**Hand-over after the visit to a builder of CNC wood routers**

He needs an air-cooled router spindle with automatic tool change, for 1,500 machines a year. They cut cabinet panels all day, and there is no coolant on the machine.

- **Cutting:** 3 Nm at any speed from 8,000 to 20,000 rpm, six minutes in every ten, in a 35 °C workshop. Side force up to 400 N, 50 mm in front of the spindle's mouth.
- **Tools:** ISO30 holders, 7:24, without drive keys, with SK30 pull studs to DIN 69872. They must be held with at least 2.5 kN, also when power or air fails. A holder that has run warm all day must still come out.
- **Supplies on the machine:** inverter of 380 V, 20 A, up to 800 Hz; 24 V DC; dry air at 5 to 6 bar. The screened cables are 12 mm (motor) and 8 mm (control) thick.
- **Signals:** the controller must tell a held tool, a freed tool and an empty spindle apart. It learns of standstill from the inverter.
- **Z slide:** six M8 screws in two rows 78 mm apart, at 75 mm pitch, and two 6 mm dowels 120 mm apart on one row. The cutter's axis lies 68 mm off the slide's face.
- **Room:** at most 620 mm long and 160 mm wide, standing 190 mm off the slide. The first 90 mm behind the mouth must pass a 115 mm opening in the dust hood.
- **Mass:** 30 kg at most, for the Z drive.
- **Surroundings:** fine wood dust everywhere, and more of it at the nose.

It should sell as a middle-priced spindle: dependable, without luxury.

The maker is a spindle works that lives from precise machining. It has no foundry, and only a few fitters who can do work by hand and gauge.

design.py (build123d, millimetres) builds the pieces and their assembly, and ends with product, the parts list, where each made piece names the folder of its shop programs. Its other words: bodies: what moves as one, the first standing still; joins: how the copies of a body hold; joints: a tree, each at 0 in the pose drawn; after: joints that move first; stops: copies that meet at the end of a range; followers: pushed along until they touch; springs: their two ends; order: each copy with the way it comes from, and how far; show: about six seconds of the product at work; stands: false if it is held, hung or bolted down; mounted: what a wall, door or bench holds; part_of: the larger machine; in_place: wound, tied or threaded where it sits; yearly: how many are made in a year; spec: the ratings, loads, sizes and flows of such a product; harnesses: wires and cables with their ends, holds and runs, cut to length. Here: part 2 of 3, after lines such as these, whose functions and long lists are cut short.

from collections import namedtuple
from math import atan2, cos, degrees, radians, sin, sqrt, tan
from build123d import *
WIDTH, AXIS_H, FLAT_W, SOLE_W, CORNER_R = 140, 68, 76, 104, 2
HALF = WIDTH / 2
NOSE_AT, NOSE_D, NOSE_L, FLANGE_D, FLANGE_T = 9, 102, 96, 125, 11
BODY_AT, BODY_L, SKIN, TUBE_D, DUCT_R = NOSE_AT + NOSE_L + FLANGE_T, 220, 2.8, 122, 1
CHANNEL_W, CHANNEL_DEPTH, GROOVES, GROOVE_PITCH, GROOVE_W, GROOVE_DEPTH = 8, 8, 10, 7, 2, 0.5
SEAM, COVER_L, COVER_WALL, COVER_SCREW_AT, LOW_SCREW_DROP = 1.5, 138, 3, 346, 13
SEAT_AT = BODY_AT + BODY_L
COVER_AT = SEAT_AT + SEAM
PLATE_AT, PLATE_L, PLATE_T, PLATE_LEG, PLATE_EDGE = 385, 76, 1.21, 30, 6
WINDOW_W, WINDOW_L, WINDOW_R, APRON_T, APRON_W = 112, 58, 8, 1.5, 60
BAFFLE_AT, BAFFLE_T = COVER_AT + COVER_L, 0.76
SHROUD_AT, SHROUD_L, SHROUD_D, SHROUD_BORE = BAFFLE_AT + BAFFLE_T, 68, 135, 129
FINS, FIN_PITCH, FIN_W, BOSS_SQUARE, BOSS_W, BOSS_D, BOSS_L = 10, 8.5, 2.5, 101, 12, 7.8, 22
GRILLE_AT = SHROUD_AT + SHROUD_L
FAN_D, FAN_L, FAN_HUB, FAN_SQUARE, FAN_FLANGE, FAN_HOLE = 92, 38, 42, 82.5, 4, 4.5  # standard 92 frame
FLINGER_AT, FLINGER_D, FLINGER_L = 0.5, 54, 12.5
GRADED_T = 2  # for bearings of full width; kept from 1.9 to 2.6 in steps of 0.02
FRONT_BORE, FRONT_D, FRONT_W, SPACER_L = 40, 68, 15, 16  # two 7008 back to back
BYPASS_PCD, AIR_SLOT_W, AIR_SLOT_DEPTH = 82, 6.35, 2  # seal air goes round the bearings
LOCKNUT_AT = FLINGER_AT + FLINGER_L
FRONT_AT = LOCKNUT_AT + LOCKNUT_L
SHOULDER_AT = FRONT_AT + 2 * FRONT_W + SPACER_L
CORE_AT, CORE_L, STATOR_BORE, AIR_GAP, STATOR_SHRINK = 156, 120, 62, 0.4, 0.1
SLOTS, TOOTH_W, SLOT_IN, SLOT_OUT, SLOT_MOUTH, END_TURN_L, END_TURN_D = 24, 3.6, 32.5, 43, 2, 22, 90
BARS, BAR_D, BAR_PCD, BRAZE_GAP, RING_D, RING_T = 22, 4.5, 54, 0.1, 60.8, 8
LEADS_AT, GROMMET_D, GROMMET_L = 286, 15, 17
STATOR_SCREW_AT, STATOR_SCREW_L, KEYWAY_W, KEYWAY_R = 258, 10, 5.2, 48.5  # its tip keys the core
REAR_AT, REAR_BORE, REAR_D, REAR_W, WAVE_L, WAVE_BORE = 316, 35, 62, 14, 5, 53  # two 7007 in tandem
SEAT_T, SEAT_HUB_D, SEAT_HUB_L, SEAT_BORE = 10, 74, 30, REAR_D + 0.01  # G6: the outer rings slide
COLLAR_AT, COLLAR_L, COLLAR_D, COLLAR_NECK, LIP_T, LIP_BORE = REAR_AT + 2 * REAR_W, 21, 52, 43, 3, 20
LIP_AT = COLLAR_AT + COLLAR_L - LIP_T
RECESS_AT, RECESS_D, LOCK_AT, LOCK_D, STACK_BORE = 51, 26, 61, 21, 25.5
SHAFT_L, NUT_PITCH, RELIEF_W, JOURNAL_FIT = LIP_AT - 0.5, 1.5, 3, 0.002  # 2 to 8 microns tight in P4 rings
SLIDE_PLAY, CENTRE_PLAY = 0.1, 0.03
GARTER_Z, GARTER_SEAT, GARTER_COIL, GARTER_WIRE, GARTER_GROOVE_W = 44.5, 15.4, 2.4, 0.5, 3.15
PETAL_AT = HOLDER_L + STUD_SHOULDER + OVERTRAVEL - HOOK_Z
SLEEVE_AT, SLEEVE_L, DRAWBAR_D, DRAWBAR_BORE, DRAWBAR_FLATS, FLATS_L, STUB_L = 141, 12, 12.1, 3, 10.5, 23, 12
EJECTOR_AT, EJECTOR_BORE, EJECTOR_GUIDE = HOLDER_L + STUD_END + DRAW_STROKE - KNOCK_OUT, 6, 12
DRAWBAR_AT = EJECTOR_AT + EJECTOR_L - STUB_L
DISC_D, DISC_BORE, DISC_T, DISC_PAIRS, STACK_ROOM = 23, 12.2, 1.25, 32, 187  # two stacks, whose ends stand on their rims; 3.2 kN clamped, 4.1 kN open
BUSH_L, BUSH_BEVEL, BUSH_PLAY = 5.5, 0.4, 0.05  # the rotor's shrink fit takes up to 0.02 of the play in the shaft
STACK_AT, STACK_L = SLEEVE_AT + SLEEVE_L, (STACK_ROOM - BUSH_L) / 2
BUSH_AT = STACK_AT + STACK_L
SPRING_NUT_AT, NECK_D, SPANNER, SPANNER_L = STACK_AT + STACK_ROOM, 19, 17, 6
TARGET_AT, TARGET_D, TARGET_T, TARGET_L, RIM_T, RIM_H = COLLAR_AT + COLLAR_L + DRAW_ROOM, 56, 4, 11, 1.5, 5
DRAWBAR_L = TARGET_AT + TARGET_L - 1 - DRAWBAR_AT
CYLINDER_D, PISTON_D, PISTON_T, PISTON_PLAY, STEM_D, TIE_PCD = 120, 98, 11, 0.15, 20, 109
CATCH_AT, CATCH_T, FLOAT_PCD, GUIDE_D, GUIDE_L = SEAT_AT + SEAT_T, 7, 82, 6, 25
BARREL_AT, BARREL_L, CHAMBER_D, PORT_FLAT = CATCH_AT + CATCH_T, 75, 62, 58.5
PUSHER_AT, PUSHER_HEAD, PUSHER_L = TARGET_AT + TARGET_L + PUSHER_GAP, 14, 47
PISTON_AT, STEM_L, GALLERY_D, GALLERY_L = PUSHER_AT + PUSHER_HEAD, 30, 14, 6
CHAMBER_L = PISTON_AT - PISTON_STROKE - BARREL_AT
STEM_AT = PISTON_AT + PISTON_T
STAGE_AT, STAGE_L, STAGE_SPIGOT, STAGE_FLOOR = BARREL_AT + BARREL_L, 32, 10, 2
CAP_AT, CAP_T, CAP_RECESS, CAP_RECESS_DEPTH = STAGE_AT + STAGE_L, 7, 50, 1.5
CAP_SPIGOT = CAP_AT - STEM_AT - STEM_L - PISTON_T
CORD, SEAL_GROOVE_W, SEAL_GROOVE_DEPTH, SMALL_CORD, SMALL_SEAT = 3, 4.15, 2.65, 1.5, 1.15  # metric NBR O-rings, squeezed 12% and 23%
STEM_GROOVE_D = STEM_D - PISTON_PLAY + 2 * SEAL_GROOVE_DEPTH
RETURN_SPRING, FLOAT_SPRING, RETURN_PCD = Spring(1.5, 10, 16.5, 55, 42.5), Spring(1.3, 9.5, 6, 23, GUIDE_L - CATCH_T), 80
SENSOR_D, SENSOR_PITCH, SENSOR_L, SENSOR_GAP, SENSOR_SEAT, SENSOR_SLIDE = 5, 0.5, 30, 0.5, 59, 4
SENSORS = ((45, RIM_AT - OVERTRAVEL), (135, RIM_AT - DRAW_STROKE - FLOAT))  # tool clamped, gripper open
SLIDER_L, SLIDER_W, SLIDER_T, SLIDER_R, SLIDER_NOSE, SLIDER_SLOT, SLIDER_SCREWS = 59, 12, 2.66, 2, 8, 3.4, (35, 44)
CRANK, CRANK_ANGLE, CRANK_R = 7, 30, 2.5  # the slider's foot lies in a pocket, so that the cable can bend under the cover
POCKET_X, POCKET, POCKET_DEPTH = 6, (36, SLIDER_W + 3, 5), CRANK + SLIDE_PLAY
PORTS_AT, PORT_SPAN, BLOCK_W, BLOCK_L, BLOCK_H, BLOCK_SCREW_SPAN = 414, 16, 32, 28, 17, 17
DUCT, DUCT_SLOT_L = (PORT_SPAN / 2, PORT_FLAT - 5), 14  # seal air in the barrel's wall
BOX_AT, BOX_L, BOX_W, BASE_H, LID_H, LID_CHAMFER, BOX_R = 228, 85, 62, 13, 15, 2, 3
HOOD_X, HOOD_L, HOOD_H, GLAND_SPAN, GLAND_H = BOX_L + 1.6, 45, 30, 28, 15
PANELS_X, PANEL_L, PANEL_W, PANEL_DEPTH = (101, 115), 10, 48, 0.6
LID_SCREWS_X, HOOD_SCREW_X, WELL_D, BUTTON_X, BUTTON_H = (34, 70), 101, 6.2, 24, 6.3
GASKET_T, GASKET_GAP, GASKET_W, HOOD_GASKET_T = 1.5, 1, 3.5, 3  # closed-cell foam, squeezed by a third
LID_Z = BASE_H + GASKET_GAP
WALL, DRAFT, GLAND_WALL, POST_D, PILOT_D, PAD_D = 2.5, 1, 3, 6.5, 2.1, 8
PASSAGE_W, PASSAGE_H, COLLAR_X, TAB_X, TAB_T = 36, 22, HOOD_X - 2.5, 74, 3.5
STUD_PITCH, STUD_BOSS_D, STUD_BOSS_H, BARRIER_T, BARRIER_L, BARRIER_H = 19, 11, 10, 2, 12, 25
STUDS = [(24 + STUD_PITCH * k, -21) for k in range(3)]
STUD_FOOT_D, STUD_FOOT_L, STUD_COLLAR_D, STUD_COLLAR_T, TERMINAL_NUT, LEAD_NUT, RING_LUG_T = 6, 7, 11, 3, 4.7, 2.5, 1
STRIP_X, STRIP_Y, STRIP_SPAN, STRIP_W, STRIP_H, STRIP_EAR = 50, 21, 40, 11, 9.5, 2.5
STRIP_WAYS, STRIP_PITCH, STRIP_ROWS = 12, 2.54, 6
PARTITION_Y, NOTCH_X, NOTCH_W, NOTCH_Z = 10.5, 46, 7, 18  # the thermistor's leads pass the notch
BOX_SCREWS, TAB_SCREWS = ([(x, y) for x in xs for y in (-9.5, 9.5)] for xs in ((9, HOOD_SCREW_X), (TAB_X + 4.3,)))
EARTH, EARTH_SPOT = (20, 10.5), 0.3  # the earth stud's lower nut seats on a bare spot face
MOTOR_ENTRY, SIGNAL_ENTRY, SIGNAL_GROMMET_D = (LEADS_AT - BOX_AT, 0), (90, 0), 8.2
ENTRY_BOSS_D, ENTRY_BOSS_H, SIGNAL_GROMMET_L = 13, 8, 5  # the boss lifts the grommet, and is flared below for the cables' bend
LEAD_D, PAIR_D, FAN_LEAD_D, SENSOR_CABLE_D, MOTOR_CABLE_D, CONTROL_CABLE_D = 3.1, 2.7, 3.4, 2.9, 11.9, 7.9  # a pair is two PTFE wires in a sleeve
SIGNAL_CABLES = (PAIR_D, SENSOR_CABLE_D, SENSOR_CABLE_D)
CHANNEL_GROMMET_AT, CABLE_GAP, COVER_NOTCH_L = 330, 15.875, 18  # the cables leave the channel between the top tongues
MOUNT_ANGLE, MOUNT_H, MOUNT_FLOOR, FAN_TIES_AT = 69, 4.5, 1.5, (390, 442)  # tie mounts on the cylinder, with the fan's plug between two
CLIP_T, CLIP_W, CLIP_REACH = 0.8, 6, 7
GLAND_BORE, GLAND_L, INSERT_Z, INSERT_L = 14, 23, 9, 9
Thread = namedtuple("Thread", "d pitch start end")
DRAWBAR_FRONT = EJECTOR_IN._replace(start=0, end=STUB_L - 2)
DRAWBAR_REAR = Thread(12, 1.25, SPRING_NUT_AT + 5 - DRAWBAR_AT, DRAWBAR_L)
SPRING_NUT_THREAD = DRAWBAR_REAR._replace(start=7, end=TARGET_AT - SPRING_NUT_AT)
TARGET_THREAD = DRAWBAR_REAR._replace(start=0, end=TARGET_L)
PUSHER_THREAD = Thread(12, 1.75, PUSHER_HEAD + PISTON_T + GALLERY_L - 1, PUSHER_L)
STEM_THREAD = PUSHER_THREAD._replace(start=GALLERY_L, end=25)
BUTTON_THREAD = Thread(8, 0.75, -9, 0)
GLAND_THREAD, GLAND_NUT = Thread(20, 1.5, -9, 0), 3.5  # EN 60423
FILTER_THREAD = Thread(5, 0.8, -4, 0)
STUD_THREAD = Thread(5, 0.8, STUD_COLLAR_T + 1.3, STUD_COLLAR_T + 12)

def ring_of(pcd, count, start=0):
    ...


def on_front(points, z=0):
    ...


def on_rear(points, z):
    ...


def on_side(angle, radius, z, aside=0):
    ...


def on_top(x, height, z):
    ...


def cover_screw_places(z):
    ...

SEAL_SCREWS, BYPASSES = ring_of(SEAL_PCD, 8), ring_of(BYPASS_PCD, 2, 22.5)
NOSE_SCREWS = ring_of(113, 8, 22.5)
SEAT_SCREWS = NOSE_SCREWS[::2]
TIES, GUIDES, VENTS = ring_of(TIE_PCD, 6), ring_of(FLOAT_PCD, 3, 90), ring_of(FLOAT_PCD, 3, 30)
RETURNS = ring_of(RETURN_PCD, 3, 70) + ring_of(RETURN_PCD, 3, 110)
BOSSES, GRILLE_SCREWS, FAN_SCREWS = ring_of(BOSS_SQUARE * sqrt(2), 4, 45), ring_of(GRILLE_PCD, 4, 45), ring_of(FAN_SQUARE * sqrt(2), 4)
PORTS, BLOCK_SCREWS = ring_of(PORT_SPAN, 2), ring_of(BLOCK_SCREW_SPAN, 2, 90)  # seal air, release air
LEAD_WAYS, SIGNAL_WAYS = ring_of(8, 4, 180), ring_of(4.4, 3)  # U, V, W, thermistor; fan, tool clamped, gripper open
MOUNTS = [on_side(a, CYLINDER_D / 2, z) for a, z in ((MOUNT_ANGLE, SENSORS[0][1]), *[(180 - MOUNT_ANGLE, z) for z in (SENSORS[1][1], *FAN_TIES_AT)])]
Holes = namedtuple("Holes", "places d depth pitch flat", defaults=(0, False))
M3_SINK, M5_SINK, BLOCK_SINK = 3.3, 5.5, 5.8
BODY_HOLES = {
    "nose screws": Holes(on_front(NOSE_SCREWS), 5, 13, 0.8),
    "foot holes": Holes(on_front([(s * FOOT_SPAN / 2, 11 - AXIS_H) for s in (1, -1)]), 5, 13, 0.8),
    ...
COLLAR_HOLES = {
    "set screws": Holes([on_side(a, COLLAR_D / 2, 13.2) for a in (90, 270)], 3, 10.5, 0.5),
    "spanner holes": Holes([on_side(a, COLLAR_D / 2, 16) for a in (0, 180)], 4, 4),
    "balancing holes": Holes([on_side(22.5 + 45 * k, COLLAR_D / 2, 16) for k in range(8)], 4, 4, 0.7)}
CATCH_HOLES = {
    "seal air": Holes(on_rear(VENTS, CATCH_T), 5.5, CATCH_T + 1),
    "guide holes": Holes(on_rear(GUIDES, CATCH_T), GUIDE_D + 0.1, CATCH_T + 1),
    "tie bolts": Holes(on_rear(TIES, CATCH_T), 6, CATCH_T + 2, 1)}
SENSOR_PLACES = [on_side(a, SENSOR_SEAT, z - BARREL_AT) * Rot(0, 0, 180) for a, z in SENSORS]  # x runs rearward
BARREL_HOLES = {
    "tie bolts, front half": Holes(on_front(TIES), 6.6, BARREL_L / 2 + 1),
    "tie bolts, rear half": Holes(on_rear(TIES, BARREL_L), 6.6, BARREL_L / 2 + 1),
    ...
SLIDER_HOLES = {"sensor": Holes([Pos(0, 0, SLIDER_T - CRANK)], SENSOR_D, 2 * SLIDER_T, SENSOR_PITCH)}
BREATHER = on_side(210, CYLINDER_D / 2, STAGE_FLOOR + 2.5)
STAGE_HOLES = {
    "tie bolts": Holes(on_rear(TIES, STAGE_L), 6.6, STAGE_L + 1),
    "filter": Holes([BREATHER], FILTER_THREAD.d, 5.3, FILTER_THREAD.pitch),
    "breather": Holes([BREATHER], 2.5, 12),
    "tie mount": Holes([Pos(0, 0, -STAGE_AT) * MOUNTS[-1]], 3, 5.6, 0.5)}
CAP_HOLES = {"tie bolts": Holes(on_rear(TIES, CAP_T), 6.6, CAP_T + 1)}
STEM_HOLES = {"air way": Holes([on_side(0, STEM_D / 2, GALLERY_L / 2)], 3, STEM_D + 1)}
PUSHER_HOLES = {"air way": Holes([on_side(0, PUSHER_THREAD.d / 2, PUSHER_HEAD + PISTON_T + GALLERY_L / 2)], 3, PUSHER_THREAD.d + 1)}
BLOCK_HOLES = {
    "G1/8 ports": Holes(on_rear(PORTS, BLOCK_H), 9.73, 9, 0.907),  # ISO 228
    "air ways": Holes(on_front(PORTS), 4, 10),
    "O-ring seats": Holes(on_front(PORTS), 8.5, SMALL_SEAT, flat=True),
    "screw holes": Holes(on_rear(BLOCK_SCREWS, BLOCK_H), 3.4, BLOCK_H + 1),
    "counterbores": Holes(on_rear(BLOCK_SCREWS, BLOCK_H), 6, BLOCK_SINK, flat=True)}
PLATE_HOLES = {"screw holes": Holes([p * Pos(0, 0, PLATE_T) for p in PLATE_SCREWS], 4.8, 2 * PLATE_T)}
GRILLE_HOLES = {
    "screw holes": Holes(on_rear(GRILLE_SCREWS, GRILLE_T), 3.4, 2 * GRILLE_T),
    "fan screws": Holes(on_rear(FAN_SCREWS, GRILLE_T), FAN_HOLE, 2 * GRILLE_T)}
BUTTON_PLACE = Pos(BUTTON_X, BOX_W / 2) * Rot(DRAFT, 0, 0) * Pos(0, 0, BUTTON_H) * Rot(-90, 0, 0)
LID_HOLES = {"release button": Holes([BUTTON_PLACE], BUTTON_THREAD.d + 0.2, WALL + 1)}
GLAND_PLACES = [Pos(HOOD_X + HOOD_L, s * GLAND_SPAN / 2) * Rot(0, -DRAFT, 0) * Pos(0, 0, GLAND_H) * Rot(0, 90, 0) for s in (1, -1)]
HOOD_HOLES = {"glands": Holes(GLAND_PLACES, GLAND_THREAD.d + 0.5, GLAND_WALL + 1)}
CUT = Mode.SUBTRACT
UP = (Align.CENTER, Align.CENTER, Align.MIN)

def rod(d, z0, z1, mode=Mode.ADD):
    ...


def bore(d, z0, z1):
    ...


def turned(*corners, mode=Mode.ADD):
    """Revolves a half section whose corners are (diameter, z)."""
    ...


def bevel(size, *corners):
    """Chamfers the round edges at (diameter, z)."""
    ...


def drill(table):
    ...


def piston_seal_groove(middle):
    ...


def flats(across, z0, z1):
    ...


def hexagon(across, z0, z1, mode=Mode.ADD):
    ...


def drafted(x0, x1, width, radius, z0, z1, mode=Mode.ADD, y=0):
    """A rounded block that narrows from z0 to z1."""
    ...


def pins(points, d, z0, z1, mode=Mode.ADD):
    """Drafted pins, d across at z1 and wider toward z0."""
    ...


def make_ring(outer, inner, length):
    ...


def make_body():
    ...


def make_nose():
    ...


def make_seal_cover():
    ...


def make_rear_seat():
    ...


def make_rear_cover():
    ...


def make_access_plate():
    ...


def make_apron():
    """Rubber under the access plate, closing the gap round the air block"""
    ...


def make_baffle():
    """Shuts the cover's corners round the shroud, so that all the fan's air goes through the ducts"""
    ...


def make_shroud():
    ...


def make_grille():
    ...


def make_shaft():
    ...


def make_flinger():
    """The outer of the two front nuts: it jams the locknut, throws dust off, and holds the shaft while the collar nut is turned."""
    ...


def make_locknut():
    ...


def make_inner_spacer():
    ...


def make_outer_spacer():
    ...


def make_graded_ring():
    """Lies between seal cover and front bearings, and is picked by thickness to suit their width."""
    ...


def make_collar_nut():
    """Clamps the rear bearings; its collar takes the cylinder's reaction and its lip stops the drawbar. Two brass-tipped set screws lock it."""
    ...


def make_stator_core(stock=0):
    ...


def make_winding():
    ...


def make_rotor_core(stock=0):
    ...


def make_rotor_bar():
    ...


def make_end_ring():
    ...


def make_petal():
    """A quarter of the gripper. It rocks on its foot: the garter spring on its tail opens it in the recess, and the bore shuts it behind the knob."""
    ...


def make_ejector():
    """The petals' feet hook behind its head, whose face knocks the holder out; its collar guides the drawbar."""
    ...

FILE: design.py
def make_drawbar():
    with BuildPart() as bar:
        rod(DRAWBAR_FRONT.d, 0, DRAWBAR_FRONT.end)
        rod(DRAWBAR_FRONT.d - 1.5, DRAWBAR_FRONT.end, STUB_L)
        rod(DRAWBAR_D, STUB_L, DRAWBAR_REAR.start - RELIEF_W)
        rod(DRAWBAR_REAR.d - 1.8, DRAWBAR_REAR.start - RELIEF_W, DRAWBAR_REAR.start)
        rod(DRAWBAR_REAR.d, DRAWBAR_REAR.start, DRAWBAR_L)
        bevel(0.8, (DRAWBAR_FRONT.d, 0), (DRAWBAR_REAR.d, DRAWBAR_L))
        bore(DRAWBAR_BORE, 0, DRAWBAR_L)
        flats(DRAWBAR_FLATS - SLIDE_PLAY, STUB_L, STUB_L + FLATS_L)
    return bar.part


def sleeve_hole():
    with BuildSketch() as hole:
        Circle((DRAWBAR_D + SLIDE_PLAY) / 2)
        Rectangle(2 * DRAWBAR_D, DRAWBAR_FLATS, mode=Mode.INTERSECT)
    return hole.sketch


def make_sleeve():
    """The discs press it onto the shaft's step, and its flats keep the drawbar from turning."""
    with BuildPart() as sleeve:
        rod(STACK_BORE - SLIDE_PLAY, 0, SLEEVE_L)
        bevel(0.4, (STACK_BORE - SLIDE_PLAY, 0))
        extrude(sleeve_hole(), SLEEVE_L, mode=CUT)
    return sleeve.part


def make_guide_bush(stock=0):
    """Slides between the two disc stacks, and holds the middle of the drawbar on the axis so that it can't whirl"""
    outer = STACK_BORE - BUSH_PLAY + 2 * stock
    with BuildPart() as bush:
        rod(outer, -stock, BUSH_L + stock)
        bore(DRAWBAR_D + CENTRE_PLAY - 2 * stock, -stock, BUSH_L + stock)
        bevel(BUSH_BEVEL + 2 * stock, (outer, -stock), (outer, BUSH_L + stock))
    return bush.part


def make_spring_nut():
    length = SPRING_NUT_THREAD.end
    with BuildPart() as nut:
        rod(STACK_BORE - CENTRE_PLAY, 0, LIP_AT - SPRING_NUT_AT)
        rod(NECK_D, 0, length)
        bore(SPRING_NUT_THREAD.d, 0, length)
        bore(SPRING_NUT_THREAD.d + 0.5, 0, SPRING_NUT_THREAD.start)  # the hard shank reaches in, and guides the last discs
        bevel(0.4, (STACK_BORE - CENTRE_PLAY, 0), (NECK_D, length))
        flats(SPANNER, length - SPANNER_L, length)
    return nut.part


def make_target_nut():
    """Jams the spring nut, takes the pusher, and carries the thin rim that the sensors read."""
    with BuildPart() as nut:
        rod(TARGET_D - 2 * RIM_H, 0, TARGET_T)
        rod(TARGET_D, TARGET_T - RIM_T, TARGET_T)
        rod(NECK_D, 0, TARGET_L)
        bore(TARGET_THREAD.d, 0, TARGET_L)
        bevel(0.4, (TARGET_D - 2 * RIM_H, 0), (NECK_D, TARGET_L))
        flats(SPANNER, TARGET_L - SPANNER_L, TARGET_L)
    return nut.part


# ---- Release cylinder
def make_catch_plate():
    with BuildPart() as plate:
        rod(CYLINDER_D, 0, CATCH_T)
        bore(COLLAR_NECK + 2, 0, CATCH_T)
        bevel(0.5, (CYLINDER_D, 0), (CYLINDER_D, CATCH_T))
        drill(CATCH_HOLES)
    return plate.part


def piston_bore(floor, mouth):
    """A cylinder's bore, with a lead-in for the O-rings."""
    turned((0, floor), (PISTON_D, floor), (PISTON_D, mouth - 1.8), (PISTON_D + 1.4, mouth), (0, mouth), mode=CUT)


def make_barrel():
    with BuildPart() as barrel:
        rod(CYLINDER_D, 0, BARREL_L)
        bore(CHAMBER_D, 0, BARREL_L)
        piston_bore(CHAMBER_L, BARREL_L)
        bevel(0.5, (CYLINDER_D, 0), (CYLINDER_D, BARREL_L))
        with Locations(on_top(0, PORT_FLAT, 0), *SENSOR_PLACES):
            Box(2 * BARREL_L, CYLINDER_D, CYLINDER_D, align=UP, mode=CUT)
        with BuildSketch(*[p * Pos(POCKET_X, 0) for p in SENSOR_PLACES]):
            RectangleRounded(*POCKET)
        extrude(amount=-POCKET_DEPTH, mode=CUT)
        bore(FLOAT_PCD + 8, 0, AIR_SLOT_DEPTH)  # spreads the seal air to the three holes into the motor
        with BuildSketch():
            SlotCenterPoint((DUCT[0], DUCT[1] - DUCT_SLOT_L / 2), DUCT, AIR_SLOT_W)
        extrude(amount=AIR_SLOT_DEPTH, mode=CUT)
        drill(BARREL_HOLES)
    return barrel.part


def make_sensor_slider():
    """Carries a sensor and covers its hole; two screws under the access plate clamp it through the slot."""
    first, last = SLIDER_SCREWS
    top, foot, knee = SLIDER_T / 2, SLIDER_T / 2 - CRANK, SLIDER_NOSE + CRANK / tan(radians(CRANK_ANGLE))
    with BuildPart() as slider:
        with BuildLine(Plane.XZ) as middle:
            FilletPolyline((-SLIDER_NOSE, foot), (SLIDER_NOSE, foot), (knee, top), (SLIDER_L - SLIDER_NOSE, top), radius=CRANK_R + SLIDER_T / 2)
        with BuildSketch(Plane.YZ.offset(-SLIDER_NOSE)), Locations((0, foot)):
            Rectangle(SLIDER_W, SLIDER_T)
        sweep(path=middle.wire())
        ends = slider.edges().filter_by(Axis.Z).group_by(Axis.X)
        fillet(ends[0] + ends[-1], SLIDER_R)
        with BuildSketch(), Locations(((first + last) / 2, 0)):
            SlotCenterToCenter(last - first + SENSOR_SLIDE, SLIDER_SLOT)
        extrude(amount=SLIDER_T, mode=CUT)
        drill(SLIDER_HOLES)
    return slider.part


def make_second_stage():
    with BuildPart() as stage:
        rod(CYLINDER_D, 0, STAGE_L)
        rod(PISTON_D - SLIDE_PLAY, -STAGE_SPIGOT, 0)
        piston_bore(STAGE_FLOOR, STAGE_L)
        bore(STEM_D, -STAGE_SPIGOT, STAGE_L)
        bevel(0.5, (CYLINDER_D, 0), (CYLINDER_D, STAGE_L), (PISTON_D - SLIDE_PLAY, -STAGE_SPIGOT))
        piston_seal_groove(-STAGE_SPIGOT / 2)
        bore(STEM_GROOVE_D, -(STAGE_SPIGOT + SEAL_GROOVE_W) / 2, -(STAGE_SPIGOT - SEAL_GROOVE_W) / 2)
        drill(STAGE_HOLES)
    return stage.part


def make_cylinder_cap():
    with BuildPart() as cap:
        rod(CYLINDER_D, 0, CAP_T)
        rod(PISTON_D - SLIDE_PLAY, -CAP_SPIGOT, 0)
        bore(CAP_RECESS, -CAP_SPIGOT, CAP_RECESS_DEPTH - CAP_SPIGOT)
        bevel(0.5, (CYLINDER_D, 0), (CYLINDER_D, CAP_T), (PISTON_D - SLIDE_PLAY, -CAP_SPIGOT))
        piston_seal_groove(-CAP_SPIGOT / 2)
        drill(CAP_HOLES)
    return cap.part


def make_front_piston():
    with BuildPart() as piston:
        rod(PISTON_D - PISTON_PLAY, 0, PISTON_T)
        bore(PUSHER_THREAD.d + SLIDE_PLAY, 0, PISTON_T)
        bore(PUSHER_THREAD.d + 4, 0, SMALL_SEAT)
        bevel(0.5, (PISTON_D - PISTON_PLAY, 0), (PISTON_D - PISTON_PLAY, PISTON_T))
        piston_seal_groove(PISTON_T / 2)
    return piston.part


def make_rear_piston():
    """Its hollow stem leads the air from the first stage to the second."""
    end = STEM_L + PISTON_T
    with BuildPart() as piston:
        rod(STEM_D - PISTON_PLAY, 0, STEM_L)
        rod(PISTON_D - PISTON_PLAY, STEM_L, end)
        bore(GALLERY_D, 0, GALLERY_L)
        bore(STEM_THREAD.d, 0, STEM_THREAD.end)
        bore(round(STEM_THREAD.d - STEM_THREAD.pitch, 1), 0, end)
        bevel(0.5, (PISTON_D - PISTON_PLAY, STEM_L), (PISTON_D - PISTON_PLAY, end))
        bevel(0.8, (STEM_D - PISTON_PLAY, 0))
        piston_seal_groove(STEM_L + PISTON_T / 2)
        drill(STEM_HOLES)
    return piston.part


PUSHER_WAY, ORIFICE = Holes([Pos(0, 0, PUSHER_L)], 5, 38), Holes(on_front([(0, 0)]), 1.5, 9)


def make_pusher():
    """Bolts the pistons together; its orifice bleeds air down the drawbar to clean the taper."""
    with BuildPart() as pusher:
        rod(NECK_D, 0, PUSHER_HEAD)
        rod(PUSHER_THREAD.d, 0, PUSHER_L)
        bevel(1, (NECK_D, 0), (PUSHER_THREAD.d, PUSHER_L))
        flats(SPANNER, 0, SPANNER_L)
        drill({"way": PUSHER_WAY, "orifice": ORIFICE, **PUSHER_HOLES})
    return pusher.part


def make_return_spring():
    return make_ring(RETURN_SPRING.outer, RETURN_SPRING.outer - 2 * RETURN_SPRING.wire, RETURN_SPRING.fitted_length)


def make_float_spring():
    return make_ring(FLOAT_SPRING.outer, FLOAT_SPRING.outer - 2 * FLOAT_SPRING.wire, FLOAT_SPRING.fitted_length)


def make_air_block():
    with BuildPart() as block:
        Box(BLOCK_W, BLOCK_L, BLOCK_H, align=UP)
        fillet(block.edges().filter_by(Axis.Z), 1)
        drill(BLOCK_HOLES)
    return block.part


# ---- Terminal box: x runs rearward from its front wall, z up
STRIP_POSTS = [(STRIP_X + s * STRIP_SPAN / 2, STRIP_Y) for s in (1, -1)]
POSTS = [(x, 0) for x in (*LID_SCREWS_X, HOOD_SCREW_X)]


def screw_wells(points, floor, roof):
    pins(points, WELL_D + 3.6, roof - 1, floor)
    pins(points, WELL_D, roof, floor + 2, CUT)
    pins(points, 3.2, floor, floor + 2, CUT)


FLOOR_HOLES = [(MOTOR_ENTRY, GROMMET_D), (EARTH, 10)]


def make_box_base():
    """Its floor is shut against the cable channel: all leads come up through two grommets."""
    stud = make_stud()
    with BuildPart() as base:
        drafted(0, BOX_L, BOX_W, BOX_R, BASE_H, 0)
        drafted(BOX_L / 2, HOOD_X + HOOD_L - GLAND_WALL - 0.5, PASSAGE_W - 2 * WALL - 1.4, 2, WALL, 0)  # the hood's floor
        pins(BOX_SCREWS + TAB_SCREWS, PAD_D, 0, -GASKET_GAP)  # pads that stand on the body
        drafted(WALL, BOX_L - WALL, BOX_W - 2 * WALL, 1, BASE_H, WALL, CUT)
        drafted(BOX_L / 2, HOOD_X + WALL, PASSAGE_W, 1, BASE_H, WALL, CUT)
        pins(STUDS, STUD_BOSS_D, WALL, STUD_BOSS_H)
        for x, y in STUDS:  # barriers between the phases
            drafted(x - (STUD_PITCH + BARRIER_T) / 2, x - (STUD_PITCH - BARRIER_T) / 2, BARRIER_L, 0.8, WALL, BARRIER_H, y=y)
        drafted(STRIP_X - STRIP_SPAN / 2, STRIP_X + STRIP_SPAN / 2, BARRIER_T, 0.8, WALL, BARRIER_H, y=PARTITION_Y)  # screens the 24 V strip
        drafted(NOTCH_X - NOTCH_W / 2, NOTCH_X + NOTCH_W / 2, 2 * BARRIER_T, 0.5, BARRIER_H, NOTCH_Z, CUT, y=PARTITION_Y)
        pins([SIGNAL_ENTRY], ENTRY_BOSS_D, WALL, ENTRY_BOSS_H)
        pins([SIGNAL_ENTRY], SIGNAL_GROMMET_D, ENTRY_BOSS_H, WALL, CUT)
        with Locations(SIGNAL_ENTRY):
            Cone(ENTRY_BOSS_D / 2, SIGNAL_GROMMET_D / 2, WALL, align=UP, mode=CUT)
        for points, top in ((POSTS, LID_Z), (STRIP_POSTS, STUD_BOSS_H)):
            pins(points, POST_D, WALL, top)
            pins(points, PILOT_D, top, 1.8, CUT)
        with Locations(*on_rear(STUDS, STUD_BOSS_H)):
            add(stud, mode=CUT)  # moulded in
        pins(BOX_SCREWS + TAB_SCREWS, 4.5, WALL, -GASKET_GAP, CUT)
        for place, d in FLOOR_HOLES:
            pins([place], d, WALL, 0, CUT)
    return base.part


def make_box_lid(holes=LID_HOLES):
    with BuildPart() as room:
        drafted(WALL, BOX_L - WALL, BOX_W - 2 * WALL, 1.5, 0, LID_H - WALL)
        chamfer(room.edges().group_by(Axis.Z)[-1], 1)
    with BuildPart() as lid:
        drafted(0, BOX_L, BOX_W, BOX_R, 0, LID_H)
        chamfer(lid.edges().group_by(Axis.Z)[-1], LID_CHAMFER)
        add(room.part, mode=CUT)
        drafted(BOX_L / 2, HOOD_X + WALL, PASSAGE_W, 1, 0, PASSAGE_H - LID_Z, CUT)
        screw_wells(POSTS[:-1], 0, LID_H)
        drill(holes)
    return lid.part


def hood_passage(mode):
    drafted(COLLAR_X - 1.5, HOOD_X + 2 * WALL, PASSAGE_W - 2 * WALL - 0.8, 1, 0, PASSAGE_H - WALL, mode)


def make_hood(holes=HOOD_HOLES):
    with BuildPart() as hood:
        drafted(HOOD_X, HOOD_X + HOOD_L, BOX_W, BOX_R, 0, HOOD_H)
        fillet(hood.edges().group_by(Axis.Z)[-1], 1.5)
        drafted(COLLAR_X, HOOD_X + WALL, PASSAGE_W - 0.8, 0.8, WALL, PASSAGE_H - 0.3)  # reaches in under the lid
        drafted(TAB_X, HOOD_X + WALL, PASSAGE_W - 0.8, 0.8, WALL, BASE_H)  # a tab with two cheeks, screwed through the base to the body
        drafted(BOX_L / 2, COLLAR_X, PASSAGE_W - 2 * WALL - 2, 0.5, BASE_H, WALL + TAB_T, CUT)
        pins(TAB_SCREWS, 4.5, WALL + TAB_T, WALL, CUT)
        drafted(HOOD_X + WALL, HOOD_X + HOOD_L - GLAND_WALL, BOX_W - 2 * WALL, 0.6, 0, HOOD_H - WALL, CUT)
        hood_passage(CUT)
        for x in PANELS_X:
            drafted(x - PANEL_L / 2, x + PANEL_L / 2, PANEL_W, 1, HOOD_H, HOOD_H - PANEL_DEPTH, CUT)
        screw_wells(POSTS[-1:], LID_Z, HOOD_H)
        drill(holes)
    return hood.part


def make_base_gasket():
    """Lies under base and hood, and bridges the channel and the seam"""
    with BuildPart() as gasket:
        with BuildSketch():
            RectangleRounded(HOOD_X + HOOD_L, BOX_W, BOX_R, align=(Align.MIN, Align.CENTER))
            for place, d in FLOOR_HOLES + [(SIGNAL_ENTRY, ENTRY_BOSS_D)] + [(pad, PAD_D + 0.2) for pad in BOX_SCREWS + TAB_SCREWS]:
                with Locations(place):
                    Circle(d / 2, mode=CUT)
        extrude(amount=GASKET_T)
    return gasket.part


def make_lid_gasket():
    with BuildPart() as gasket:
        with BuildSketch(), Locations((BOX_L / 2, 0)):
            RectangleRounded(BOX_L, BOX_W, BOX_R)
            RectangleRounded(BOX_L - 2 * GASKET_W, BOX_W - 2 * GASKET_W, 1, mode=CUT)
            Rectangle(BOX_L, PASSAGE_W, align=(Align.MIN, Align.CENTER), mode=CUT)
        extrude(amount=GASKET_T)
    return gasket.part


def make_hood_gasket():
    """Stands round the hood's collar, on the base gasket and against the ends of the lid gasket."""
    with BuildPart() as gasket:
        with BuildSketch():
            RectangleRounded(BOX_W - 2 * BOX_R, LID_Z + LID_H - LID_CHAMFER, 0.5, align=(Align.CENTER, Align.MIN))
            RectangleRounded(PASSAGE_W, 2 * PASSAGE_H, 0.5, mode=CUT)
        extrude(amount=HOOD_GASKET_T)
    return gasket.part


def make_stud():
    with BuildPart() as stud:
        rod(STUD_FOOT_D, -STUD_FOOT_L, 0)  # knurled
        rod(STUD_COLLAR_D, 0, STUD_COLLAR_T)
        rod(STUD_THREAD.d - 1.2, 0, STUD_THREAD.start)
        rod(STUD_THREAD.d, STUD_THREAD.start, STUD_THREAD.end)
        bevel(0.5, (STUD_FOOT_D, -STUD_FOOT_L), (STUD_THREAD.d, STUD_THREAD.end))
    return stud.part


# ---- Bought parts
def make_cap_screw(d, length):
    head, key = {3: (5.5, 2.5), 4: (7, 3), 5: (8.5, 4), 6: (10, 5)}[d]
    with BuildPart() as screw:
        rod(d, -length, 0)
        rod(head, 0, d)
        bevel(d / 10, (head, d), (d, -length))
        hexagon(key, 0.45 * d, d, CUT)
    return screw.part


def make_round_head_screw(d, length, head, height, key):
    with BuildPart() as screw:
        rod(d, -length, 0)
        rod(head, 0, height)
        fillet(screw.edges().sort_by(Axis.Z)[-1], 0.7 * height)
        hexagon(key, 0.4 * height, height, CUT)
    return screw.part


def make_set_screw(d, length):
    with BuildPart() as screw:
        rod(d, -length, 0)
        bevel(0.15 * d, (d, -length))
        hexagon(d / 2, -2, 0, CUT)
    return screw.part


def make_guide_screw():
    with BuildPart() as screw:
        rod(5, -9.5, 0)
        rod(GUIDE_D - 0.02, 0, GUIDE_L)
        rod(10, GUIDE_L, GUIDE_L + 4.5)
        hexagon(3, GUIDE_L + 2, GUIDE_L + 4.5, CUT)
    return screw.part


def make_nut(d, across, height):
    with BuildPart() as nut:
        hexagon(across, 0, height)
        bore(d, 0, height)
    return nut.part


def make_o_ring(inside, cord):
    with BuildPart() as ring:
        Torus((inside + cord) / 2, cord / 2)
    return ring.part


def make_garter_spring():
    with BuildPart() as garter:
        with BuildSketch(Plane.XZ), Locations(((GARTER_SEAT + GARTER_COIL) / 2, 0)):
            Circle(GARTER_COIL / 2)
            Circle(GARTER_COIL / 2 - GARTER_WIRE, mode=CUT)
        revolve(axis=Axis.Z, revolution_arc=355)
    return garter.part


def make_bearing(inside, outside, width):
    pitch, ball = (inside + outside) / 2, 8
    with BuildPart() as inner:
        add(make_ring(pitch - 5, inside, width))
        with Locations((0, 0, width / 2)):
            Torus(pitch / 2, ball / 2 + 0.03, mode=CUT)
    with BuildPart() as outer:
        add(make_ring(outside, pitch + 5, width))
        with Locations((0, 0, width / 2)):
            Torus(pitch / 2, ball / 2)
    return inner.part, outer.part


def make_disc_stack():
    step, pair = STACK_L / DISC_PAIRS, 2 * DISC_T
    with BuildPart() as stack:
        add(make_ring(DISC_D, DISC_BORE, STACK_L))
        with BuildSketch(Plane.XZ):
            for k in range(1, DISC_PAIRS):
                mouth, root = (DISC_D / 2, DISC_BORE / 2 + 0.8) if k % 2 else (DISC_BORE / 2, DISC_D / 2 - 0.8)
                Polygon((root, k * step), (mouth, (k - 1) * step + pair), (mouth, (k + 1) * step - pair), align=None)
        revolve(axis=Axis.Z, mode=CUT)
    return stack.part


def make_sensor():
    with BuildPart() as sensor:
        rod(SENSOR_D, 0, SENSOR_L)
    return sensor.part


def make_filter():
    with BuildPart() as plug:
        rod(FILTER_THREAD.d, FILTER_THREAD.start, 0)
        hexagon(8, 0, 4)
        bore(2, FILTER_THREAD.start, 4)
    return plug.part


def make_fan():
    with BuildPart() as frame:
        with BuildSketch(Plane.XY, Plane.XY.offset(FAN_L - FAN_FLANGE)):
            RectangleRounded(FAN_D, FAN_D, 5, rotation=45)
            with Locations(*FAN_SCREWS):
                Circle(FAN_HOLE / 2, mode=CUT)
        extrude(amount=FAN_FLANGE)
        rod(FAN_D - 0.5, 0, FAN_L)
        bore(FAN_D - 4, 0, FAN_L)
        rod(FAN_HUB, FAN_L - FAN_FLANGE, FAN_L)
        rod(8, 8, FAN_L)
        with Locations((0, 0, FAN_L - FAN_FLANGE)), PolarLocations(0, 2, 45, 180):
            Box(FAN_D - 2, 5, FAN_FLANGE, align=UP)
    with BuildPart() as wheel:
        with Locations((0, 0, 14)), PolarLocations(FAN_D / 3, 7):
            Box(FAN_D / 3, 26, 1.5, rotation=(35, 0, 0))
        rod(FAN_D - 6, 0, FAN_L, Mode.INTERSECT)
        rod(FAN_HUB, 2, FAN_L - FAN_FLANGE - 0.2)
        bore(8.1, 7.8, FAN_L)
    return frame.part, wheel.part


BANJO_H, BANJO_AXIS, BANJO_REACH = 16, 10.5, 26


def make_banjo():
    """A swivelling push-in elbow and its hollow bolt; the tube goes in along -y."""
    mouth = Pos(0, 0, BANJO_AXIS) * Rot(-90, 0, 0)
    with BuildPart() as elbow:
        rod(14.5, 0, BANJO_H)
        with Locations(mouth):
            rod(10, 0, BANJO_REACH)
            rod(14, 9, BANJO_REACH - 4)
            rod(13, BANJO_REACH - 2, BANJO_REACH)
            bore(6, 10, BANJO_REACH)
            bore(4, 0, BANJO_REACH)
        bore(9.73, 0, BANJO_H)
    with BuildPart() as bolt:
        rod(9.73, -6.5, BANJO_H)
        hexagon(12, BANJO_H, BANJO_H + 4.5)
        bore(5, -6.5, BANJO_H - 2)
        with Locations(mouth):
            bore(4, 0, BANJO_REACH)
    return elbow.part, bolt.part


def make_gland():
    with BuildPart() as gland:
        rod(GLAND_THREAD.d, GLAND_THREAD.start, 5.5)
        hexagon(24, 0, 3.5)
        hexagon(24, 5.5, 15)
        rod(23.5, 15, GLAND_L)
        fillet(gland.edges().sort_by(Axis.Z)[-1], 4)
        bore(GLAND_BORE, GLAND_THREAD.start, GLAND_L)
    return gland.part


BUTTON_DEPTH, BUTTON_TRAVEL, BUTTON_NUT = 16, 1.5, 2


def make_button():
    with BuildPart() as switch:
        rod(BUTTON_THREAD.d, BUTTON_THREAD.start, 0)
        rod(7, 4 - BUTTON_DEPTH, 0)
        rod(12, 0, 10)  # a guard collar, level with the cap
        bore(9.6, 2, 10)
        with Locations((-2, 0, -BUTTON_DEPTH), (2, 0, -BUTTON_DEPTH)):
            Box(2, 0.6, 4, align=UP)
    with BuildPart() as cap:
        rod(9.5, 2 + BUTTON_TRAVEL, 10)
        bevel(0.6, (9.5, 10))
    return switch.part, cap.part


def make_signal_strip():
    """Each way has two entries in its top: the inner row takes the spindle's wires, the outer row the router's."""
    with BuildPart() as strip:
        Box(STRIP_SPAN + 7, STRIP_W - 4, STRIP_EAR, align=UP)
        with Locations((0, 0, STRIP_EAR - STRIP_H)):
            Box(STRIP_SPAN - 8, STRIP_W, STRIP_H, align=UP)
        with GridLocations(STRIP_SPAN, 0, 2, 1):
            bore(3.2, 0, STRIP_EAR)
        with GridLocations(STRIP_PITCH, STRIP_ROWS, STRIP_WAYS, 2):
            bore(2, STRIP_EAR - 6, STRIP_EAR)
    return strip.part


TERMINAL_WASHER = 1.2
TERMINAL_THREAD = Thread(5, 0.8, TERMINAL_WASHER, TERMINAL_WASHER + TERMINAL_NUT)


def make_terminal_nut():
    """Its conical washer is captive, so that none drops into the box, and lies flat when tight."""
    with BuildPart() as nut:
        rod(10, 0, TERMINAL_WASHER)
        hexagon(8, TERMINAL_WASHER, TERMINAL_THREAD.end)
        bore(TERMINAL_THREAD.d, 0, TERMINAL_THREAD.end)
    return nut.part


def make_tie_mount():
    """The cable lies along y over the sunk screw, and the tie passes beneath it along x."""
    with BuildPart() as mount:
        Box(12, 8, MOUNT_H, align=UP)
        fillet(mount.edges().filter_by(Axis.Z), 1.5)
        with Locations((0, 0, MOUNT_H - 2.2)):
            Box(12, 3, 1.2, align=UP, mode=CUT)
        bore(6, MOUNT_FLOOR, MOUNT_H)
        bore(3.2, 0, MOUNT_FLOOR)
    return mount.part


CLIP_EYE = (0, -CLIP_REACH, CLIP_T + PAIR_D / 2)


def make_clip():
    with BuildPart() as clip:
        with BuildSketch(Plane.YZ):
            with Locations((-CLIP_REACH, 0)):
                Rectangle(CLIP_REACH + CLIP_W / 2, 2 * CLIP_T, align=(Align.MIN, Align.MIN))
            with Locations(CLIP_EYE[1:]):
                Circle(PAIR_D / 2 + CLIP_T)
                Circle(PAIR_D / 2, mode=CUT)
        extrude(amount=CLIP_W / 2, both=True)
        bore(3.2, 0, 2 * CLIP_T)
    return clip.part


def make_grommet(d, length, ways, leads, square=False):
    with BuildPart() as grommet:
        with BuildSketch():
            if square:
                RectangleRounded(d, d, DUCT_R)
            else:
                Circle(d / 2)
        extrude(amount=-length)
        for way, lead in zip(ways, leads):
            with Locations(way):
                bore(lead, -length, 0)
    return grommet.part


def make_thermistor():
    with BuildPart() as bead:
        Box(8, 4, 3, align=UP)
    return bead.part


def at(station):
    """Lays a piece on the spindle's axis."""
    return Pos(station, 0, AXIS_H) * Plane.YZ.location

BOX = Pos(BOX_AT, 0, AXIS_H + HALF + GASKET_GAP)
LID = BOX * Pos(0, 0, LID_Z)
EARTH_SEAT = BOX * Pos(*EARTH, -GASKET_GAP - EARTH_SPOT)
COLLARS = [BOX * p for p in on_rear(STUDS, STUD_BOSS_H + STUD_COLLAR_T)]  # the motor's lugs lie here, each under a nut of its own
TERMINALS = [p * Pos(0, 0, RING_LUG_T + LEAD_NUT) for p in COLLARS] + [EARTH_SEAT * Pos(0, 0, TERMINAL_NUT)]  # the router's lugs lie here
TERMINAL_NUTS = [p * Pos(0, 0, lugs * RING_LUG_T) for p, lugs in zip(TERMINALS, (1, 1, 1, 2))]
STRIP_TOP = BOX * Pos(STRIP_X, STRIP_Y, STUD_BOSS_H + STRIP_EAR)
CLIP = STRIP_TOP * Pos(-STRIP_SPAN / 2, 0)
MOTOR_GROMMET = BOX * Pos(*MOTOR_ENTRY, WALL)
SIGNAL_GROMMET = BOX * Pos(*SIGNAL_ENTRY, ENTRY_BOSS_H)
CHANNEL_GROMMET = Pos(CHANNEL_GROMMET_AT, 0, AXIS_H + HALF - CHANNEL_DEPTH / 2) * Rot(0, -90, 0)
TIE_MOUNTS = [at(0) * p * Rot(0, 0, a) for p, a in zip(MOUNTS, (0, 0, 90, 90))]
CONTROL_GLAND, MOTOR_GLAND = (BOX * p for p in GLAND_PLACES)
PETALS = [at(PETAL_AT) * Rot(0, 0, a) for a in range(0, 360, 90)]
SLIDER_WASHERS = [at(BARREL_AT) * p * Pos(0, 0, SLIDER_T) for p in BARREL_HOLES["slider screws"].places]
BLOCK = at(PORTS_AT) * Pos(0, PORT_FLAT) * Rot(-90, 0, 0)
SENSOR_TIPS = [at(z) * on_side(a, TARGET_D / 2 + SENSOR_GAP, 0) for a, z in SENSORS]
THERMISTOR = at(CORE_AT + CORE_L + END_TURN_L) * Pos(0, (STATOR_BORE + 2 + END_TURN_D) / 4)

if __name__ == "__main__":
    front_inner, front_outer = make_bearing(FRONT_BORE, FRONT_D, FRONT_W)
    rear_inner, rear_outer = make_bearing(REAR_BORE, REAR_D, REAR_W)
    fan_frame, fan_wheel = make_fan()
    elbow, banjo_bolt = make_banjo()
    switch, switch_cap = make_button()
    m3x8, m3x10, m3x16, m4x8, m4x30, m5x16, m6x120 = (make_cap_screw(*size) for size in ((3, 8), (3, 10), (3, 16), (4, 8), (4, 30), (5, 16), (6, 120)))
    button_m3, button_m4 = make_round_head_screw(3, 8, 5.7, 1.65, 2), make_round_head_screw(4, 10, 7.6, 2.2, 2.5)
    tapping = make_round_head_screw(2.9, 9.5, 5.5, 2.4, 1.5)
    bar, end_ring, stud, gland, sensor = make_rotor_bar(), make_end_ring(), make_stud(), make_gland(), make_sensor()
    petal, slider = make_petal(), make_sensor_slider()
    piston_seal = make_o_ring(PISTON_D - 2 * SEAL_GROOVE_DEPTH, CORD)
    fronts, rears = (FRONT_AT, SHOULDER_AT - FRONT_W), (REAR_AT, REAR_AT + REAR_W)
    seals = (PISTON_AT + PISTON_T / 2, STEM_AT + STEM_L + PISTON_T / 2, STAGE_AT - STAGE_SPIGOT / 2, CAP_AT - CAP_SPIGOT / 2)
    assembly = Compound(children=[
        at(BODY_AT) * make_body(),  # Body-1
        at(CORE_AT) * make_stator_core(),  # Stator core-1
        at(STATOR_SCREW_AT) * on_top(0, KEYWAY_R + STATOR_SCREW_L, 0) * make_set_screw(5, STATOR_SCREW_L),  # Stator screw-1
        at(CORE_AT) * make_winding(),  # Winding-1
        THERMISTOR * make_thermistor(),  # Thermistor-1
        MOTOR_GROMMET * make_grommet(GROMMET_D + 1, GROMMET_L, LEAD_WAYS, 3 * [LEAD_D] + [PAIR_D]),  # Grommet-1
        *[at(BODY_AT) * p * make_round_head_screw(5, 10, 9.5, 2.75, 3) for p in BODY_HOLES["foot holes"].places],  # Foot screw
        at(NOSE_AT) * make_nose(),  # Nose-1
        at(NOSE_AT) * make_seal_cover(),  # Seal cover-1
        at(FRONT_AT - GRADED_T) * make_graded_ring(),  # Graded ring-1
        *[at(NOSE_AT) * p * m3x10 for p in on_front(SEAL_SCREWS, M3_SINK)],  # Face screw
        *[at(NOSE_AT) * p * m5x16 for p in on_front(NOSE_SCREWS, NOSE_L + M5_SINK)],  # Flange screw
        at(0) * make_shaft(),  # Shaft-1
        at(FLINGER_AT) * make_flinger(),  # Flinger-1
        at(LOCKNUT_AT) * make_locknut(),  # Locknut-1
        *[at(z) * front_inner for z in fronts],  # Front bearing inner
        *[at(z) * front_outer for z in fronts],  # Front bearing outer
        at(FRONT_AT + FRONT_W) * make_inner_spacer(),  # Inner spacer-1
        at(FRONT_AT + FRONT_W) * make_outer_spacer(),  # Outer spacer-1
        at(CORE_AT) * make_rotor_core(),  # Rotor core-1
        *[at(CORE_AT - RING_T) * Pos(x, y) * bar for x, y in ring_of(BAR_PCD, BARS)],  # Rotor bar
        *[at(z) * end_ring for z in (CORE_AT - RING_T, CORE_AT + CORE_L)],  # End ring
        at(SEAT_AT) * make_rear_seat(),  # Rear seat-1
        *[at(SEAT_AT) * p * m5x16 for p in on_rear(SEAT_SCREWS, SEAT_T - M5_SINK)],  # Flange screw
        at(REAR_AT - WAVE_L) * make_ring(REAR_D - 1, WAVE_BORE, WAVE_L),  # Wave spring-1
        *[at(z) * rear_inner for z in rears],  # Rear bearing inner
        *[at(z) * rear_outer for z in rears],  # Rear bearing outer
        at(COLLAR_AT) * make_collar_nut(),  # Collar nut-1
        *[at(COLLAR_AT) * p * Pos(0, 0, -0.5) * make_set_screw(3, 8) for p in COLLAR_HOLES["set screws"].places],  # Set screw
        *[p * petal for p in PETALS],  # Gripper petal
        at(PETAL_AT + GARTER_Z) * make_garter_spring(),  # Garter spring-1
        at(EJECTOR_AT) * make_ejector(),  # Ejector-1
        at(DRAWBAR_AT) * make_drawbar(),  # Drawbar-1
        at(SLEEVE_AT) * make_sleeve(),  # Sleeve-1
        *[at(z) * make_disc_stack() for z in (STACK_AT, BUSH_AT + BUSH_L)],  # Disc spring stack
        at(BUSH_AT) * make_guide_bush(),  # Guide bush-1
        at(SPRING_NUT_AT) * make_spring_nut(),  # Spring nut-1
        at(TARGET_AT) * make_target_nut(),  # Target nut-1
        at(CATCH_AT) * make_catch_plate(),  # Catch plate-1
        *[at(CATCH_AT) * Pos(x, y) * make_guide_screw() for x, y in GUIDES],  # Guide screw
        *[at(BARREL_AT) * Pos(x, y) * make_float_spring() for x, y in GUIDES],  # Float spring
        at(BARREL_AT) * make_barrel(),  # Barrel-1
        *[at(PISTON_AT - RETURN_SPRING.fitted_length) * Pos(x, y) * make_return_spring() for x, y in RETURNS],  # Return spring
        at(PUSHER_AT) * make_pusher(),  # Pusher-1
        at(PISTON_AT) * make_front_piston(),  # Front piston-1
        at(STEM_AT) * make_rear_piston(),  # Rear piston-1
        at(STAGE_AT) * make_second_stage(),  # Second stage-1
        at(CAP_AT) * make_cylinder_cap(),  # Cylinder cap-1
        *[at(z) * piston_seal for z in seals],  # Bore seal
        at(STAGE_AT - STAGE_SPIGOT / 2) * make_o_ring(STEM_D - 0.5, CORD),  # Stem seal-1
        at(PISTON_AT + SMALL_SEAT / 2) * make_o_ring(12.5, SMALL_CORD),  # Pusher seal-1
        *[at(CAP_AT) * p * m6x120 for p in on_rear(TIES, CAP_T)],  # Tie bolt
        *[p * sensor for p in SENSOR_TIPS],  # Sensor
        *[at(BARREL_AT) * p * slider for p in SENSOR_PLACES],  # Sensor slider
        *[at(BARREL_AT) * p * Pos(0, 0, SLIDER_T - CRANK) * make_nut(SENSOR_D, 8, 2.5) for p in SENSOR_PLACES],  # Sensor nut
        *[p * make_ring(7, 3.2, 0.5) for p in SLIDER_WASHERS],  # Slider washer
        *[p * Pos(0, 0, 0.5) * m3x8 for p in SLIDER_WASHERS],  # Slider screw
        *[p * make_tie_mount() for p in TIE_MOUNTS],  # Tie mount
        *[p * Pos(0, 0, MOUNT_FLOOR) * make_round_head_screw(3, 6, 5.7, 1.65, 2) for p in TIE_MOUNTS],  # Mount screw
        at(STAGE_AT) * BREATHER * make_filter(),  # Breather filter-1
        BLOCK * make_air_block(),  # Air block-1
        *[BLOCK * p * make_o_ring(5, SMALL_CORD) for p in on_rear(PORTS, SMALL_SEAT / 2)],  # Port seal
        *[BLOCK * p * m3x16 for p in on_rear(BLOCK_SCREWS, BLOCK_H - BLOCK_SINK)],  # Block screw
        *[BLOCK * p * elbow for p in on_rear(PORTS, BLOCK_H)],  # Air elbow
        *[BLOCK * p * banjo_bolt for p in on_rear(PORTS, BLOCK_H)],  # Banjo bolt
        at(COVER_AT) * make_rear_cover(),  # Rear cover-1
        *[at(COVER_SCREW_AT) * p * button_m4 for p in cover_screw_places(0)],  # Cover screw
        at(PLATE_AT) * make_access_plate(),  # Access plate-1
        BLOCK * Pos(0, 0, HALF - PORT_FLAT - APRON_T) * make_apron(),  # Apron-1
        *[at(PLATE_AT) * p * m4x8 for p in PLATE_HOLES["screw holes"].places],  # Plate screw
        at(BAFFLE_AT) * make_baffle(),  # Baffle-1
        at(SHROUD_AT) * make_shroud(),  # Shroud-1
        *[at(SHROUD_AT) * p * m4x30 for p in on_rear(BOSSES, BOSS_L)],  # Shroud screw
        at(GRILLE_AT) * make_grille(),  # Grille-1
        at(GRILLE_AT - FAN_L) * fan_frame,  # Fan frame-1
        at(GRILLE_AT - FAN_L) * fan_wheel,  # Fan wheel-1
        *[at(GRILLE_AT) * p * button_m3 for p in GRILLE_HOLES["screw holes"].places],  # Grille screw
        *[at(GRILLE_AT) * p * make_round_head_screw(4, 12, 7.6, 2.2, 2.5) for p in GRILLE_HOLES["fan screws"].places],  # Fan screw
        *[at(GRILLE_AT) * p * make_nut(4, 7, 5) for p in on_front(FAN_SCREWS, -FAN_FLANGE)],  # Fan nut
        BOX * make_box_base(),  # Box base-1
        LID * make_box_lid(),  # Box lid-1
        BOX * make_hood(),  # Hood-1
        BOX * Pos(0, 0, -GASKET_GAP) * make_base_gasket(),  # Base gasket-1
        LID * Pos(0, 0, -GASKET_T) * make_lid_gasket(),  # Lid gasket-1
        BOX * Plane.YZ.offset((BOX_L + HOOD_X - HOOD_GASKET_T) / 2).location * make_hood_gasket(),  # Hood gasket-1
        SIGNAL_GROMMET * make_grommet(SIGNAL_GROMMET_D + 0.8, SIGNAL_GROMMET_L, SIGNAL_WAYS, SIGNAL_CABLES),  # Signal grommet-1
        CHANNEL_GROMMET * make_grommet(CHANNEL_W + 0.5, SIGNAL_GROMMET_L, SIGNAL_WAYS, SIGNAL_CABLES, square=True),  # Channel grommet-1
        *[BOX * p * make_round_head_screw(4, 16, 7.6, 2.2, 2.5) for p in on_rear(TAB_SCREWS, WALL + TAB_T)],  # Hood screw
        *[BOX * p * button_m4 for p in on_rear(BOX_SCREWS, WALL)],  # Box screw
        *[BOX * p * stud for p in on_rear(STUDS, STUD_BOSS_H)],  # Terminal stud
        EARTH_SEAT * Pos(0, 0, 15) * make_set_screw(5, 25),  # Earth stud-1
        *[p * Pos(0, 0, RING_LUG_T) * make_nut(5, 8, LEAD_NUT) for p in COLLARS],  # Lead nut
        *[p * make_terminal_nut() for p in TERMINAL_NUTS],  # Terminal nut
        EARTH_SEAT * make_nut(5, 8, TERMINAL_NUT),  # Earth nut-1
        BOX * Pos(STRIP_X, STRIP_Y, STUD_BOSS_H) * make_signal_strip(),  # Signal terminals-1
        *[BOX * p * tapping for p in on_rear(POSTS, LID_Z + 2) + on_rear(STRIP_POSTS[:1], STUD_BOSS_H + STRIP_EAR)],  # Tapping screw
        CLIP * make_clip(),  # Cable clip-1
        CLIP * Pos(0, 0, 2 * CLIP_T) * tapping,  # Tapping screw-5
        *[BOX * p * gland for p in GLAND_PLACES],  # Gland
        *[BOX * p * Pos(0, 0, -GLAND_WALL - GLAND_NUT) * Rot(0, 0, 90) * make_nut(GLAND_THREAD.d, 23, GLAND_NUT) for p in GLAND_PLACES],  # Gland nut
        MOTOR_GLAND * Pos(0, 0, INSERT_Z) * make_ring(GLAND_BORE + 0.4, MOTOR_CABLE_D, INSERT_L),  # Motor cable seal-1
        CONTROL_GLAND * Pos(0, 0, INSERT_Z) * make_ring(GLAND_BORE + 1.2, CONTROL_CABLE_D, INSERT_L),  # Control cable seal-1
        LID * BUTTON_PLACE * switch,  # Release switch-1
        LID * BUTTON_PLACE * switch_cap,  # Release button-1
        LID * BUTTON_PLACE * Pos(0, 0, -WALL - BUTTON_NUT) * make_nut(BUTTON_THREAD.d, 10, BUTTON_NUT),  # Switch nut-1
    ])


# ---- The product
def copies(name, last, first=1):
    return [f"{name}-{k}" for k in range(first, last + 1)]


def point(place, x=0, y=0, z=0):
    return list((place * Pos(x, y, z)).position)


def put(names, way, travel):
    return {"put": [names] if isinstance(names, str) else names, "from": list(way), "travel": travel}


def put_each(name, places, travel, first=1):
    return [put(f"{name}-{k}", p.z_axis.direction, travel) for k, p in enumerate(places, first)]


FORE, AFT, ABOVE, BELOW = (-1, 0, 0), (1, 0, 0), (0, 0, 1), (0, 0, -1)
